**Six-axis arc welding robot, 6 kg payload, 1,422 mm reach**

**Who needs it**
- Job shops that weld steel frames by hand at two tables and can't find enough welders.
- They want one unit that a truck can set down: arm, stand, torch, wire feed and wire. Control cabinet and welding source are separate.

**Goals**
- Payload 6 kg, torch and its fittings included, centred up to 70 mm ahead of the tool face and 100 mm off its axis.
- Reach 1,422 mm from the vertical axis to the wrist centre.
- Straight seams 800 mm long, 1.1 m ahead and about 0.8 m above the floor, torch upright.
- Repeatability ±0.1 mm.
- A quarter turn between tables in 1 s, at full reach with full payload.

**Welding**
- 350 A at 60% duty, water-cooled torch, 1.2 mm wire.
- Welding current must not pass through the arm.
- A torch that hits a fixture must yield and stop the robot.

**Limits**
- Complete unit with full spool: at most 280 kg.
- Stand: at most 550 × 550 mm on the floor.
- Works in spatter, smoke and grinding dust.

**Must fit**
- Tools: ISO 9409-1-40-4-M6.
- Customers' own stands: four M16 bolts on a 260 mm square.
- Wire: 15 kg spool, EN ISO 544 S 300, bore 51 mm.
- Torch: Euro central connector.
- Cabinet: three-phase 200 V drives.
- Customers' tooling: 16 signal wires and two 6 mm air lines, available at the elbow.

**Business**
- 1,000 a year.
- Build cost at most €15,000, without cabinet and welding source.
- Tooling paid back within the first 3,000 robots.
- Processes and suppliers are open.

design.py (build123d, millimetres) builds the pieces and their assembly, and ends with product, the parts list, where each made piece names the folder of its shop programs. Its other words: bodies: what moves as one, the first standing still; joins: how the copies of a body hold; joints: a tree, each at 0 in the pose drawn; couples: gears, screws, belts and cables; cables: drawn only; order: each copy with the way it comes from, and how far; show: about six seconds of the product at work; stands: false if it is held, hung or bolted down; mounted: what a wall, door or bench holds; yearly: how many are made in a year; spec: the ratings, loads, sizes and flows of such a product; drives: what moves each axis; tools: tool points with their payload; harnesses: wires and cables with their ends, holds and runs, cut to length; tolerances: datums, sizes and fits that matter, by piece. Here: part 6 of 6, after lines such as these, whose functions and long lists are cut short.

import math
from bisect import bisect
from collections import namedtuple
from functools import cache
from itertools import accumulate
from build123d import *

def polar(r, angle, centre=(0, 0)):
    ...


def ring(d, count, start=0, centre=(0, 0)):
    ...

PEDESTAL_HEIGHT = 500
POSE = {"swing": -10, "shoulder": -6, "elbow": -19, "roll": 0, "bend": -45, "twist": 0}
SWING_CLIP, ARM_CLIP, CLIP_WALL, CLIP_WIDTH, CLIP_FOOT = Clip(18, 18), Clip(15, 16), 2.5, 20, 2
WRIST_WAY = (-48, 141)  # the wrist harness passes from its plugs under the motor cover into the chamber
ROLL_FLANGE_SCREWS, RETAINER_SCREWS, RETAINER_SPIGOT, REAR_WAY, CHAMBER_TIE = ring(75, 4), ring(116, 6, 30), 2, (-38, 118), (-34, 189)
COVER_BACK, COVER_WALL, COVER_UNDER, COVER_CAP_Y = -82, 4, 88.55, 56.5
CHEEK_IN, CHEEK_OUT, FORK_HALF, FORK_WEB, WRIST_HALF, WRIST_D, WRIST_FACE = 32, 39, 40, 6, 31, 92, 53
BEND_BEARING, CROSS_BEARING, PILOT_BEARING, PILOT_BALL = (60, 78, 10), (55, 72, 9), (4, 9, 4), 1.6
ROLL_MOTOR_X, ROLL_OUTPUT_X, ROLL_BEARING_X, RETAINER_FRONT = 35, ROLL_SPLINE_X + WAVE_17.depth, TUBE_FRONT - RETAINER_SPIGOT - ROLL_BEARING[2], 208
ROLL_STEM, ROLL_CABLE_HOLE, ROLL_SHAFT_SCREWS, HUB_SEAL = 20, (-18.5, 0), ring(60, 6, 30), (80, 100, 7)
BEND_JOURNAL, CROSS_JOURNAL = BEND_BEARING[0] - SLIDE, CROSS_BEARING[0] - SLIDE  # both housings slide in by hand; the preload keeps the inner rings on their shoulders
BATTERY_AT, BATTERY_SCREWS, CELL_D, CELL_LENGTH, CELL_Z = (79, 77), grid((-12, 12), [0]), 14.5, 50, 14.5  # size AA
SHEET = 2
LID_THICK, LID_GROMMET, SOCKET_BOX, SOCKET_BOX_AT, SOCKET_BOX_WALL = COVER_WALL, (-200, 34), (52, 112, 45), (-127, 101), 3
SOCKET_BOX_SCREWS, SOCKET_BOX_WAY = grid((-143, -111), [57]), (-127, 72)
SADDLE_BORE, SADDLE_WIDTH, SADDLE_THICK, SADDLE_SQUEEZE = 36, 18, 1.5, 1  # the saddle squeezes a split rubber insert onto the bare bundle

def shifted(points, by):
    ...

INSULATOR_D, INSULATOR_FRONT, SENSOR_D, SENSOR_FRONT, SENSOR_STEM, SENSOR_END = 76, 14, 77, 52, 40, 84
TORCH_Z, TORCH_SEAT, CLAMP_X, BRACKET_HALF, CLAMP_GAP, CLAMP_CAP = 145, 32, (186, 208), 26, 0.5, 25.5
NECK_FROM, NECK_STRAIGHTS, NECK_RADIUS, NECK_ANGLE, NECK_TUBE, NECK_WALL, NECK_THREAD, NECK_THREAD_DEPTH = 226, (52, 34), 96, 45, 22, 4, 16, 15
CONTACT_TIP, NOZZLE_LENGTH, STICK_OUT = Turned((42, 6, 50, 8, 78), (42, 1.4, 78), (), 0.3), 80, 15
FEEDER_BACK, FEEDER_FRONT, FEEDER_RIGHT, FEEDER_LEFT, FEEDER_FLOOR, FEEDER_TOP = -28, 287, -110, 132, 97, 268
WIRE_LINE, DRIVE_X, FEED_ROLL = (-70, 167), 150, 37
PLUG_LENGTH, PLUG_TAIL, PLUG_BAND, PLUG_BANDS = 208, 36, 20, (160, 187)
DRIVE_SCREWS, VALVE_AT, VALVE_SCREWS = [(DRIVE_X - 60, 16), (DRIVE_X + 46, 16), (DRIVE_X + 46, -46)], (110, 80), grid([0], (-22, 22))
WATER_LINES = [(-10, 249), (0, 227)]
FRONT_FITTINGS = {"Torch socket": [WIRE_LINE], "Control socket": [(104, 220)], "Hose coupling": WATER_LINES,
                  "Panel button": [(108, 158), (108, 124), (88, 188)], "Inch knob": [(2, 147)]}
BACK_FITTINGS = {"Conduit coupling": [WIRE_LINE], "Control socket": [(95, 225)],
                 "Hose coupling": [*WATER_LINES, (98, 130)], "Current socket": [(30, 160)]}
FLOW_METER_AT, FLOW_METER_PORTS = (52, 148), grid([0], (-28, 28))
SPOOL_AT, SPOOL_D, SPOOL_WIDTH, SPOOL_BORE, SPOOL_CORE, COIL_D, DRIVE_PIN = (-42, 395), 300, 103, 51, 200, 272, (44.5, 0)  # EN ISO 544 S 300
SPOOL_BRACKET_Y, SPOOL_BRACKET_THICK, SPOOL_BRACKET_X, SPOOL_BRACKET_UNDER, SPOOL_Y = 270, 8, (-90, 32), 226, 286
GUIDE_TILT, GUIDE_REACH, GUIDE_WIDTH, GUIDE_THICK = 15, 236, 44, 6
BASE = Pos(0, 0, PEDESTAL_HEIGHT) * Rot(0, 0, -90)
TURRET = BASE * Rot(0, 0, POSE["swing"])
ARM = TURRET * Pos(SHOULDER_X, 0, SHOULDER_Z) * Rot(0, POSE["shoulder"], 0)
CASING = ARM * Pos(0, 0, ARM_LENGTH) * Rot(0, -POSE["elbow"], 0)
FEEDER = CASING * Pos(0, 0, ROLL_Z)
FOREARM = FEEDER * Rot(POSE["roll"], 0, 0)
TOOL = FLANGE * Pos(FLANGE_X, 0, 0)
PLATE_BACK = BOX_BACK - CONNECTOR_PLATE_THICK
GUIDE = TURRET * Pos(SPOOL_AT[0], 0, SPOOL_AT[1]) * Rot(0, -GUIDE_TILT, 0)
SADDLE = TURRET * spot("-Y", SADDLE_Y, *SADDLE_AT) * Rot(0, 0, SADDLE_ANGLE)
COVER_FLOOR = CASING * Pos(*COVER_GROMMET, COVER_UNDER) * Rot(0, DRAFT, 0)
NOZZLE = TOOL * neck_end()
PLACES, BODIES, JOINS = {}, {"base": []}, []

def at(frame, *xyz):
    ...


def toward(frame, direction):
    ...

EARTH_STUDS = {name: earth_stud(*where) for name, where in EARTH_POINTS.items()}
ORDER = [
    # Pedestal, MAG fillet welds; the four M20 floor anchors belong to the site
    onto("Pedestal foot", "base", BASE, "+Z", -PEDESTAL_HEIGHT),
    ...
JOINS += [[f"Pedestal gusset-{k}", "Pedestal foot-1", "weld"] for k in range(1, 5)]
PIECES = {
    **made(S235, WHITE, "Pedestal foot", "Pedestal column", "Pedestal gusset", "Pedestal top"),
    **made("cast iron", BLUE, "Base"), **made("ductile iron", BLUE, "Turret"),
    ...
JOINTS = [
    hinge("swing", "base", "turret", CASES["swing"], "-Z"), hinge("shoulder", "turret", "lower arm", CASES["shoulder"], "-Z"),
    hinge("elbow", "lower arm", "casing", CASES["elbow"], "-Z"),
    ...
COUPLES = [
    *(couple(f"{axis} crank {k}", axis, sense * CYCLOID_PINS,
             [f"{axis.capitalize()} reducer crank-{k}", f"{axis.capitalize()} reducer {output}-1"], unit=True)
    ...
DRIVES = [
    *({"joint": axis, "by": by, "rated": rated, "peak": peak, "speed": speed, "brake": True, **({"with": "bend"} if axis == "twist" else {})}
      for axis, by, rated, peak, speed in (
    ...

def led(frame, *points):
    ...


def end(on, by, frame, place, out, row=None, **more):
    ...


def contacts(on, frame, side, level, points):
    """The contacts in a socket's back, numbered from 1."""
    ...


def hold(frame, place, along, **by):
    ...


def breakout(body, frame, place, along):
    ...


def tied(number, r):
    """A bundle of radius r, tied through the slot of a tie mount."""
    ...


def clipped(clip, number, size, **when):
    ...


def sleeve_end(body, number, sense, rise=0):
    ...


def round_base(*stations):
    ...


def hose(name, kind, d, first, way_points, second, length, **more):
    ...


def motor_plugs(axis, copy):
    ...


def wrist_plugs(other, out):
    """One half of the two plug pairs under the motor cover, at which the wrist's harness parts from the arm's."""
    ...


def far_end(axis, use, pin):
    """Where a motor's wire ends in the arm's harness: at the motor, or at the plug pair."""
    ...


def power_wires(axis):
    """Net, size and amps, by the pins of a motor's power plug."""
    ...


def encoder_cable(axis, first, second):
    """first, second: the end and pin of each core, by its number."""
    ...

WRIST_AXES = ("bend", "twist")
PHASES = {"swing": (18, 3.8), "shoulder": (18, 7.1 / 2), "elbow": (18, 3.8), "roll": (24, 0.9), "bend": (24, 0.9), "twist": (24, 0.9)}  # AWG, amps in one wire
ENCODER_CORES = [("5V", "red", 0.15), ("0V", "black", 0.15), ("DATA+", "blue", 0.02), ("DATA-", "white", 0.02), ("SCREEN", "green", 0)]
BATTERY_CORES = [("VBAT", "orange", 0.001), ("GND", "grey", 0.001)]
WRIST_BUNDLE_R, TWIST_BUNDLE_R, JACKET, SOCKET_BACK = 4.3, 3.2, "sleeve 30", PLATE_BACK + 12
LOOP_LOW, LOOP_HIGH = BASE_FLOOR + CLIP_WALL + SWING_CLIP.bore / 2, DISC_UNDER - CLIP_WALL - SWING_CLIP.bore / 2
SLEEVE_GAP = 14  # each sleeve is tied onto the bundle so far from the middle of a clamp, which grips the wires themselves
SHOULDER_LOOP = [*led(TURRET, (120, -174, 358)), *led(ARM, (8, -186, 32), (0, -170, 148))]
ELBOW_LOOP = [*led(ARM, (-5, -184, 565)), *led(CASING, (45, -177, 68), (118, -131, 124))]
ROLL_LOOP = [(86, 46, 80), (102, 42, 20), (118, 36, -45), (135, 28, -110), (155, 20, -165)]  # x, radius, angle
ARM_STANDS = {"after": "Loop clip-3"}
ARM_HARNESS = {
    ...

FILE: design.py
    "holds": {
        "box": breakout("base", BASE, (-143, 4, 42), (1, 0.6, -0.3)),
        "base_tie": clipped("Harness clip", 1, SWING_CLIP),
        "turret_tie": clipped("Harness clip", 2, SWING_CLIP, after="@turret"),
        "turret": breakout("turret", TURRET, (-124, -22, 212), (-0.2, -1, 0.7)),
        "lid": hold(PLACES["Grommet"][0], (0, 0, -LID_THICK / 2), "+Z", by="Grommet-1", after="Grommet-1"),
        "motors": breakout("turret", TURRET, (-195, 33, 300), (0.3, 0, 1)),
        "shoulder": breakout("turret", TURRET, (22, 72, 408), (0.6, 0.7, 0.4)),
        "saddle": hold(SADDLE, (0, 0, SADDLE_BORE / 2), "+X", by="Saddle insert-1", **ARM_STANDS),
        **{name: clipped("Loop clip", k, ARM_CLIP, **ARM_STANDS) for k, name in enumerate(("arm_clip_1", "arm_clip_2", "support"), 1)},
        "shoulder_in": breakout("turret", SADDLE, (SLEEVE_GAP, 0, SADDLE_BORE / 2), (1, 0, 0.1)), "shoulder_out": sleeve_end("lower arm", 1, -1, 0.15),
        "elbow_in": sleeve_end("lower arm", 2, 1, 0.15), "elbow_out": sleeve_end("casing", 3, 1),
        "cover": breakout("casing", CASING, (10, -36, 118), "-X"),
        "cover_hole": hold(COVER_FLOOR, (0, 0, COVER_WALL / 2), "-Z", by="Small grommet-1", after="Small grommet-1"),
        "elbow": breakout("casing", CASING, (-100, 14, 10), (-0.2, 1, -0.4)),
    },
    "runs": [
        {"via": ["signal", 85, "jackets"], "cover": "twisted"},
        {"via": ["battery", 225, *led(BASE, (-205, 60, 100), (-205, -35, 108), (-195, -62, 90)), "jackets"], "cover": "sleeve"},
        ["jackets", 63, "box"],
        ["power", 135, "box"], ["user_in", 125, "box"], ["air_in_1", 95, "box"], ["air_in_2", 105, "box"],
        ["earth", 160, *led(BASE, (-228, 85, 60), (-195, 25, 55)), "box"], ["base_earth", 135, *led(BASE, (-145, 8, 104), (-172, 6, 70)), "box"],
        {"via": ["box", 70, "base_tie"], "cover": "braid"},
        {"via": ["base_tie", 630, *round_base((120, LOOP_LOW), (90, LOOP_LOW), (60, LOOP_LOW + 2), (28, LOOP_LOW + 4), (2, 52), (-8, 94),
                                              (2, 138), (28, LOOP_HIGH), (65, LOOP_HIGH), (100, LOOP_HIGH)), "turret_tie"], "cover": "sleeve"},
        {"via": ["turret_tie", 123, *led(TURRET, (-108, 30, 168)), "turret"], "cover": "braid"},
        ["turret", 215, *led(TURRET, (-140, -45, 232), (-150, 0, 240), (*SOCKET_BOX_WAY, 250), (*SOCKET_BOX_WAY, 278)), "user_turret"],
        {"via": ["turret", 205, *led(TURRET, (-145, -58, 226), (-183, -45, 222), (-193, 5, 222)), "lid", 37, "motors"], "cover": "sleeve"},
        {"via": ["motors", 112, *led(TURRET, (-170, 8, 328)), "swing_power"], "cover": "sleeve"},
        ["motors", 108, *led(TURRET, (-172, 26, 326)), "swing_encoder"],
        {"via": ["motors", 275, *led(TURRET, (-160, 42, 355), (-70, 48, 388)), "shoulder"], "cover": "sleeve"},
        {"via": ["shoulder", 100, "shoulder_power"], "cover": "sleeve"}, ["shoulder", 85, "shoulder_encoder"],
        {"via": ["turret", 295, *led(TURRET, (-126, -85, 232), (-100, -135, 232), (-50, -152, 234)), "saddle"], "cover": "ties"},
        ["saddle", SLEEVE_GAP, "shoulder_in"], {"via": ["shoulder_in", 371, *SHOULDER_LOOP, "shoulder_out"], "cover": JACKET},
        ["shoulder_out", SLEEVE_GAP, "arm_clip_1"], {"via": ["arm_clip_1", 248, "arm_clip_2"], "cover": "ties"}, ["arm_clip_1", 52, "arm_earth"],
        ["arm_clip_2", SLEEVE_GAP, "elbow_in"], {"via": ["elbow_in", 366, *ELBOW_LOOP, "elbow_out"], "cover": JACKET},
        ["elbow_out", SLEEVE_GAP, "support"], ["support", 135, *led(CASING, (153, -96, 166), (135, -85, 188), (108, -110, 192)), "user_out"],
        ["support", 210, *led(CASING, (154, -96, 164), (145, -66, 178), (116, -64, 192), (112, -95, 198)), "air_out_1"],
        ["support", 250, *led(CASING, (157, -97, 167), (147, -66, 176), (116, -64, 184), (120, -98, 186)), "air_out_2"],
        {"via": ["support", 229, *led(CASING, (154, -96, 164), (143, -68, 175), (116, -54, 172), (98, -42, 138), (64, *REAR_WAY), (40, *REAR_WAY)), "cover"],
         "cover": "ties"},
        ["cover", 75, *led(CASING, (-18, -44, 140)), "roll_power"], ["cover", 67, *led(CASING, (-20, -46, 128)), "roll_encoder"],
        {"via": ["cover", 80, *led(CASING, (-30, -22, 116)), "cover_hole", 120, *led(CASING, (-74, -20, 56), (-92, -12, 28)), "elbow"],
         "cover": "sleeve"},
        {"via": ["elbow", 80, "elbow_power"], "cover": "sleeve"}, ["elbow", 90, "elbow_encoder"],
        ["cover", 150, *led(CASING, (-40, -38, 122), (-56, -38, 148), (-38, -40, 170)), "wrist_power"],
        ["cover", 190, *led(CASING, (-28, -40, 110), (-52, -42, 126), (-36, -45, 146)), "wrist_encoder"],
    ],
    "wires": [
        *([net, f"power.{6 * n + k}", ".".join(far_end(axis, "power", k)), size, amps]
          for n, axis in enumerate(PHASES) for k, (net, size, amps) in enumerate(power_wires(axis), 1)),
        *([net, f"power.{36 + k}", f"shoulder_power.{k}", size, amps] for k, (net, size, amps) in enumerate(power_wires("shoulder")[:3], 1)),
        *([f"{axis} {net}", f"signal.{5 * n + k + 1}", f"jackets.{7 * n + k + 1}", f"AWG26 PTFE {colour}", amps]
          for n, axis in enumerate(PHASES) for k, (net, colour, amps) in enumerate(ENCODER_CORES)),
        *([net, f"battery.{2 * n + k + 1}", f"jackets.{7 * n + k + 6}", f"AWG26 PTFE {colour}", amps]
          for n in range(6) for k, (net, colour, amps) in enumerate(BATTERY_CORES)),
        *([f"USER{k}", f"user_in.{k}", f"user_out.{k}", "AWG24 PTFE grey", 0.5] for k in range(1, 17)),
        *([f"USER{k + 6}", f"user_in.{k + 6}", f"user_turret.{k}", "AWG24 PTFE grey", 0.5] for k in (1, 2)),
        *(["PE", *pins, f"AWG{awg} PTFE green-yellow"]
          for *pins, awg in (("power.41", "earth.1", 12), ("power.42", "base_earth.1", 12), ("base_earth.1", "arm_earth.1", 14),
                             ("earth.1", "user_in.17", 18), ("arm_earth.1", "user_out.17", 18))),
    ],
    "cables": [
        *(encoder_cable(axis, lambda k: ("jackets", str(7 * n + k)), lambda k: far_end(axis, "encoder", k)) for n, axis in enumerate(PHASES)),
        *({"kind": "PU hose 6x4", "d": 6, "from": f"air_in_{k}", "to": f"air_out_{k}"} for k in (1, 2)),
    ],
}
WRIST_HARNESS = {
    "name": "Wrist", "after": "Tapped tie mount-3",  # threaded from the casing's back into the empty forearm, before bush and motors go in
    "ends": {**wrist_plugs("Arm", "+X"), **{name: plug for drive in DRIVES[4:6] for name, plug in motor_plugs(drive["joint"], drive["by"][0]).items()}},
    "holds": {
        "wall": breakout("casing", CASING, (44, *WRIST_WAY), "+X"),
        "chamber_tie": tied(1, WRIST_BUNDLE_R),
        "roll_bush": hold(FOREARM, (ROLL_BEARING_X - 2.5, *ROLL_CABLE_HOLE), "+X", by="Cable bush-1", after="Cable bush-1"),
        "neck_tie": tied(2, WRIST_BUNDLE_R), "bay_tie": tied(3, TWIST_BUNDLE_R),
        "twist": breakout("forearm", FOREARM, (500, -10, 36), (1, 0.2, 0)),
    },
    "runs": [
        ["wrist_power", 55, "wall"], ["wrist_encoder", 35, "wall"],
        {"via": ["wall", 95, *led(CASING, (64, *WRIST_WAY), (82, -50, 160)), "chamber_tie"], "cover": "braid"},
        *({"via": run, "cover": "sleeve"} for run in (  # the roll loop is laid in cable grease
            ["chamber_tie", 260, *(at(FEEDER, x, *polar(r, angle)) for x, r, angle in ROLL_LOOP), "roll_bush"],
            ["roll_bush", 149, "neck_tie"], ["neck_tie", 60, "bend_power"], ["neck_tie", 60, "bend_encoder"],
            ["neck_tie", 130, *led(FOREARM, (362, -12, 18), (400, -16, 36)), "bay_tie", 60.5, "twist"],
            ["twist", 105, *led(FOREARM, (526, -6, 26), (538, 10, 4), (532, 29, -6)), "twist_power"],
            ["twist", 92, *led(FOREARM, (524, -4, 31), (537, 13, 20), (532, 29, 11)), "twist_encoder"])),
    ],
    "wires": [[net, ".".join(far_end(axis, "power", k)), f"{axis}_power.{k}", size, amps]
              for axis in WRIST_AXES for k, (net, size, amps) in enumerate(power_wires(axis), 1)],
    "cables": [encoder_cable(axis, lambda k: far_end(axis, "encoder", k), lambda k: (f"{axis}_encoder", str(k))) for axis in WRIST_AXES],
}
BATTERY_LEAD = {
    "name": "Battery lead", "after": "Battery board-1",
    "ends": {"cell": end("Battery-1", "lead", BASE, (PLATE_BACK + CELL_Z + CELL_D / 2, *BATTERY_AT), "+X", "+Y"),
             "board": {"board": "Battery board-1", "ref": "J1"}},
    "runs": [["cell", 45, "board"]], "wires": [["BAT1", "cell.1", "board.1", "AWG26 red", 0.01], ["GND", "cell.2", "board.2", "AWG26 black", 0.01]],
}
FEEDER_LOADS = {  # copy, where its leads leave, their way, nets, AWG, amps
    "drive": ("Wire drive-1", (40, 7, WIRE_LINE[1] + 28), "+Y", ("MOTOR+", "MOTOR-"), 18, 5.5),
    "valve": ("Gas valve-1", (*VALVE_AT, FEEDER_FLOOR + SHEET + 58), "+Z", ("GAS+", "GAS-"), 22, 0.25),
    "knob": ("Inch knob-1", (FEEDER_FRONT - 26, *FRONT_FITTINGS["Inch knob"][0]), "-X", ("KNOB+", "KNOB", "KNOB-"), 24, 0.01),
    "sensor": ("Control socket-1", (FEEDER_FRONT - 14, *FRONT_FITTINGS["Control socket"][0]), "-X", ("SHOCK1", "SHOCK2"), 24, 0.05),
    **{use: (f"Panel button-{k + 1}", (FEEDER_FRONT - 22, *FRONT_FITTINGS["Panel button"][k]), "-X",
             (f"{use.upper()}1", f"{use.upper()}2"), 24, 0.05) for k, use in enumerate(("inch", "retract", "purge"))},
}
FEEDER_NETS = [(name, k + 1, net, awg, amps) for name, (*_, nets, awg, amps) in FEEDER_LOADS.items() for k, net in enumerate(nets)]
FEEDER_HARNESS = {
    "name": "Feeder", "after": "Gas valve-1",
    "ends": {"control": contacts("Control socket-2", FEEDER, "+X", FEEDER_BACK + 14,
                                 [p for d, count in ((13, 10), (6, 5)) for p in ring(d, count, 0, BACK_FITTINGS["Control socket"][0])]),
             **{name: end(copy, "lead" if amps > 0.1 else "solder", FEEDER, place, out)
                for name, (copy, place, out, _, _, amps) in FEEDER_LOADS.items()}},
    "holds": {"rear": breakout("casing", FEEDER, (25, 92, 220), "+X"), "front": breakout("casing", FEEDER, (205, 92, 195), "+X")},
    "runs": [["control", 40, "rear"], ["rear", 95, "drive"], ["rear", 125, "valve"], {"via": ["rear", 190, "front"], "cover": "ties"},
             ["front", 130, "knob"], ["front", 80, "sensor"], ["front", 80, "inch"], ["front", 105, "retract"], ["front", 65, "purge"]],
    "wires": [[net, f"control.{n + 1}", f"{name}.{pin}", f"AWG{awg} {('red', 'black', 'blue')[pin - 1]}", amps]
              for n, (name, pin, net, awg, amps) in enumerate(FEEDER_NETS)],
}
VALVE_PORT_Z, METER_IN, METER_OUT = FEEDER_FLOOR + SHEET + 18, *shifted(FLOW_METER_PORTS, FLOW_METER_AT)
PLUG_X, PLUG_R = FEEDER_FRONT + 110, 28
HOSES = [
    hose("Gas in", "PU hose 6x4", 6, end("Hose coupling-5", "fitting", FEEDER, (FEEDER_BACK + 22, *BACK_FITTINGS["Hose coupling"][2]), "+X"), [],
         end("Gas valve-1", "fitting", FEEDER, (VALVE_AT[0] - 24, VALVE_AT[1], VALVE_PORT_Z), "-X"), 100, after="Gas valve-1"),
    hose("Gas to meter", "PU hose 6x4", 6, end("Gas valve-1", "fitting", FEEDER, (VALVE_AT[0] + 24, VALVE_AT[1], VALVE_PORT_Z), "+X"), [],
         end("Flow meter-1", "fitting", FEEDER, (FEEDER_FRONT - 20, *METER_IN), "-X"), 145, after="Gas valve-1"),
    hose("Gas to torch", "PU hose 6x4", 6, end("Flow meter-1", "fitting", FEEDER, (FEEDER_FRONT - 20, *METER_OUT), "-X"),
         led(FEEDER, (238, 25, 174), (252, -25, 169)),
         end("Torch socket-1", "fitting", FEEDER, (FEEDER_FRONT - 28, WIRE_LINE[0] + 13, WIRE_LINE[1]), "+Y"), 135, after="Gas valve-1"),
    *(hose(f"Water {use}", "PU hose 8x5", 8, end(f"Hose coupling-{k + 3}", "fitting", FEEDER, (FEEDER_BACK + 22, *p), "+X"), [],
           end(f"Hose coupling-{k + 1}", "fitting", FEEDER, (FEEDER_FRONT - 22, *p), "-X"), 280, after="Gas valve-1")
      for k, (use, p) in enumerate(zip(("return", "flow"), WATER_LINES))),
    {"name": "Welding current", "after": "Gas valve-1",  # 350 A at 60% duty heats as 271 A without end
     "ends": {"in": end("Current socket-1", "screw", FEEDER, (FEEDER_BACK + 26, *BACK_FITTINGS["Current socket"][0]), "+X", amps=500, mm2=95),
              "out": end("Torch socket-1", "screw", FEEDER, (FEEDER_FRONT - 28, *polar(13, -50, WIRE_LINE)), (0, *polar(1, -50)), amps=500, mm2=95)},
     "runs": [["in", 345, *led(FEEDER, (100, 30, 150), (200, 28, 125), (250, -15, 120)), "out"]],
     "wires": [["WELD", "in.1", "out.1", "95 mm2 silicone flex black", 271]]},
    {"name": "Torch water",  # the spare length lies in a loop, tied at its far end
     "ends": {**{f"{colour}_coupling": end(f"Hose coupling-{k + 1}", "fitting", FEEDER, (FEEDER_FRONT + 34, *WATER_LINES[k]), "+X")
                 for k, colour in enumerate(("red", "blue"))},
              **{f"{colour}_torch": end("Torch plug-1", "mould", FEEDER, (PLUG_X - 14 * k, WIRE_LINE[0], WIRE_LINE[1] - PLUG_R), (0.9, -0.1, -1))
                 for k, colour in enumerate(("red", "blue"))}},
     "holds": {"loop": breakout("casing", FEEDER, (624, -42, 172), (0.1, -0.1, -1))},
     "runs": [["red_coupling", 340, *led(FEEDER, (430, -10, 248), (560, -22, 232)), "loop"],
              ["blue_coupling", 350, *led(FEEDER, (430, -20, 238), (560, -38, 240)), "loop"],
              ["loop", 310, *led(FEEDER, (590, -52, 102), (480, -66, 90)), "red_torch"],
              ["loop", 315, *led(FEEDER, (586, -62, 108), (470, -78, 92)), "blue_torch"]],
     "cables": [{"kind": f"{colour} PU hose 8x5", "d": 8, "from": f"{colour}_coupling", "to": f"{colour}_torch"} for colour in ("red", "blue")]},
    hose("Sensor lead", "yellow 4x0.5 cable in sleeve", 14,
         end("Control socket-1", "mould", FEEDER, (FEEDER_FRONT + 48, *FRONT_FITTINGS["Control socket"][0]), "+X"),
         led(FEEDER, (390, 88, 221), (425, 45, 216), (462, -8, 205)),
         end("Torch plug-1", "mould", FEEDER, (FEEDER_FRONT + 198, WIRE_LINE[0] + 14, WIRE_LINE[1] + 14), (-0.5, 1, 0.6)), 250),
    hose("Sensor link", "2x0.25 cable", 4, end("Collision sensor-1", "mould", TOOL, (44, 0, SENSOR_D / 2 - 0.6), (0.5, 0, 1)), [],
         end("Torch body-1", "mould", TOOL, (76, 0, TORCH_Z - 21), "-Z"), 94),
]
HARNESSES = [ARM_HARNESS, WRIST_HARNESS, BATTERY_LEAD, FEEDER_HARNESS, *HOSES]


def strand(d, finish, *stations):
    return {"d": d, "finish": finish, "through": [[body, at(frame, *place), toward(frame, along)] for body, frame, place, along in stations]}


def supply_line(d, finish, socket, out, bow, behind):
    """From a socket in the feeder's back, down behind elbow and turret to the floor."""
    x, y = behind
    return strand(d, finish, ("casing", FEEDER, (FEEDER_BACK - out, *socket), "-X"), ("casing", FEEDER, *bow), ("casing", CASING, (x, y, 0), "-Z"),
                  ("turret", TURRET, (-222, 35 - y / 2, 450), (-0.35, 0, -1)), ("base", BASE, (-390, 60 - y / 2, -10), (-0.3, 0, -1)),
                  ("base", BASE, (-620, 110 - y / 2, d / 2 - PEDESTAL_HEIGHT), (-1, 0.3, 0)))


GUIDE_Y, HOSE_END = SPOOL_Y + SPOOL_WIDTH / 2, ("casing", FEEDER, (412, 52, 76), (-0.4, 0.1, -1))
CABLES = [
    # The welding wire and its liners, from the coil to the arc. The torch cable also carries current, gas, water and the sensor's pair; only drawn
    strand(1.2, "bright steel", ("turret", GUIDE, (111, GUIDE_Y, 80), (-0.6, 0, 0.8)),
           ("turret", GUIDE, (0, GUIDE_Y, GUIDE_REACH - 22), (-0.4, 0, 1))),
    # The conduit is 1,850 long and bows out behind the arm; its couplings are 1,400 apart at most, with the shoulder at 135 degrees
    strand(11, "black plastic", ("turret", GUIDE, (0, GUIDE_Y, GUIDE_REACH + 90), "+Z"), ("turret", TURRET, (-226, 263, 845), (-0.65, -0.75, 0.2)),
           ("turret", TURRET, (-450, -4, 872), (-0.6, -0.8, 0.15)), ("lower arm", ARM, (-665, -365, 660), (0.25, -0.65, 0.75)),
           ("casing", FEEDER, (-376, -186, 108), (0.7, 0.65, 0.35)), ("casing", FEEDER, (FEEDER_BACK - 90, *WIRE_LINE), "+X")),
    strand(4, "bright steel", ("casing", FEEDER, (FEEDER_BACK + 22, *WIRE_LINE), "+X"), ("casing", FEEDER, (DRIVE_X - 56, *WIRE_LINE), "+X")),
    # The torch cable is 1,100 long between plug and torch
    strand(30, "black rubber", ("casing", FEEDER, (FEEDER_FRONT + PLUG_LENGTH, *WIRE_LINE), (1, 0, 0.2)),
           ("casing", FEEDER, (666, -91, 264), (1, -0.35, 0.85)), ("casing", FEEDER, (764, -196, 352), (0.3, -1, 0.2)),
           ("casing", FEEDER, (760, -313, 326), (-0.45, -1, -0.85)), ("casing", FEEDER, (720, -347, 244), (-0.45, 0.1, -1)),
           ("casing", FEEDER, (700, -280, 146), (0.15, 1, -0.7)),
           ("tool", TOOL, (-41, -60, 154), (0.7, 1, 0)), ("tool", TOOL, (62, 0, TORCH_Z), (1, 0, -0.1))),
    strand(4, "bright steel", *(("tool", TOOL, (NECK_FROM + x, 0, TORCH_Z), "+X") for x in (0, NECK_STRAIGHTS[0])),
           *(("tool", NOZZLE, (0, 0, z), "+Z") for z in (-NECK_STRAIGHTS[1], 34))),
    strand(1.2, "bright steel", ("tool", NOZZLE, (0, 0, NOZZLE_LENGTH - 2), "+Z"), ("tool", NOZZLE, (0, 0, NOZZLE_LENGTH + STICK_OUT), "+Z")),
    # The torch's blow-out hose, which hangs unconnected with its nipple, and the lines down to the welding source. The thick one holds current and both water hoses; only drawn
    strand(6, "black rubber", ("casing", FEEDER, (PLUG_X + 12, WIRE_LINE[0], WIRE_LINE[1] - PLUG_R), (0.3, -0.1, -1)),
           ("casing", FEEDER, (510, -95, 36), "+X"),
           ("casing", FEEDER, (622, -80, 130), (0, 0.3, 1)), ("casing", FEEDER, (515, -20, 214), (-1, 0.5, -0.1)), HOSE_END),
    strand(8, "brass", HOSE_END, ("casing", FEEDER, (404, 54, 56), (-0.4, 0.1, -1))),
    supply_line(30, "black rubber", BACK_FITTINGS["Current socket"][0], 50, ((-150, -10, 90), (-0.4, -0.3, -1)), (-185, -30)),
    supply_line(12, "black rubber", BACK_FITTINGS["Control socket"][0], 48, ((-118, 30, 205), (-0.5, -1, -0.7)), (-190, -75)),
    supply_line(12, "#1f6a52 plastic", BACK_FITTINGS["Hose coupling"][2], 34, ((-100, 66, 80), (-0.3, -0.3, -1)), (-124, 56)),
]

# Joint angles along a straight seam, 900 long and 1,100 ahead, with the torch upright
SEAM = [(-11, 17, -20, 30, 51, -27), (-1, 11, -27, 15, 52, -13), (10, 9, -29, 0, 52, 0), (21, 11, -27, -15, 52, 13), (31, 17, -20, -30, 51, 27)]

product = {
    "name": "Six-axis arc welding robot",
    "yearly": 1000,
    "pieces": PIECES, "bodies": BODIES, "joins": JOINS, "joints": JOINTS, "couples": COUPLES,
    "drives": DRIVES, "order": ORDER, "harnesses": HARNESSES, "cables": CABLES,
    "tools": [{"on": "Tool flange-1", "at": at(TOOL, 0, 0, 0), "payload_kg": 6}],  # the torch's 3 kg are part of it
    "stands": False, "mounted": ["Pedestal foot-1"],
    "tolerances": {name: {"features": [{"at": [d / 2, 0, WRIST_HALF - size[2] / 2], "size": "h6", "ra": 0.8}]}  # g6 on the bearing's bore
                   for name, d, size in (("Bend housing", BEND_JOURNAL, BEND_BEARING), ("Cross housing", CROSS_JOURNAL, CROSS_BEARING))},
    "show": [
        {"move": dict(zip(POSE, SEAM[0])), "seconds": 1.2},
        *({"move": {**dict(zip(POSE, angles)), "wire feed": 360 * k, "spool": -49 * k}, "seconds": 0.7, "steady": True}
          for k, angles in enumerate(SEAM) if k),
        {"move": {"swing": 165, "shoulder": -10, "elbow": 25, "roll": 45, "bend": 10, "twist": -60}, "seconds": 1.2},
        {"move": {"swing": 0, "shoulder": 0, "elbow": 0, "roll": 0, "bend": 0, "twist": 0}, "seconds": 1.2}],
    "spec": {"grams": 242000, "mates": [["Tool flange-1", "PCD 40"], ["Base-1", "holes 260"]],
             "flows": [{"of": "argon", "bar": 0.1, "in": at(TOOL, NECK_FROM + 5, 0, TORCH_Z),
                        "out": at(NOZZLE, 6.2, 0, NOZZLE_LENGTH - 4), "bore": 2}]},
}
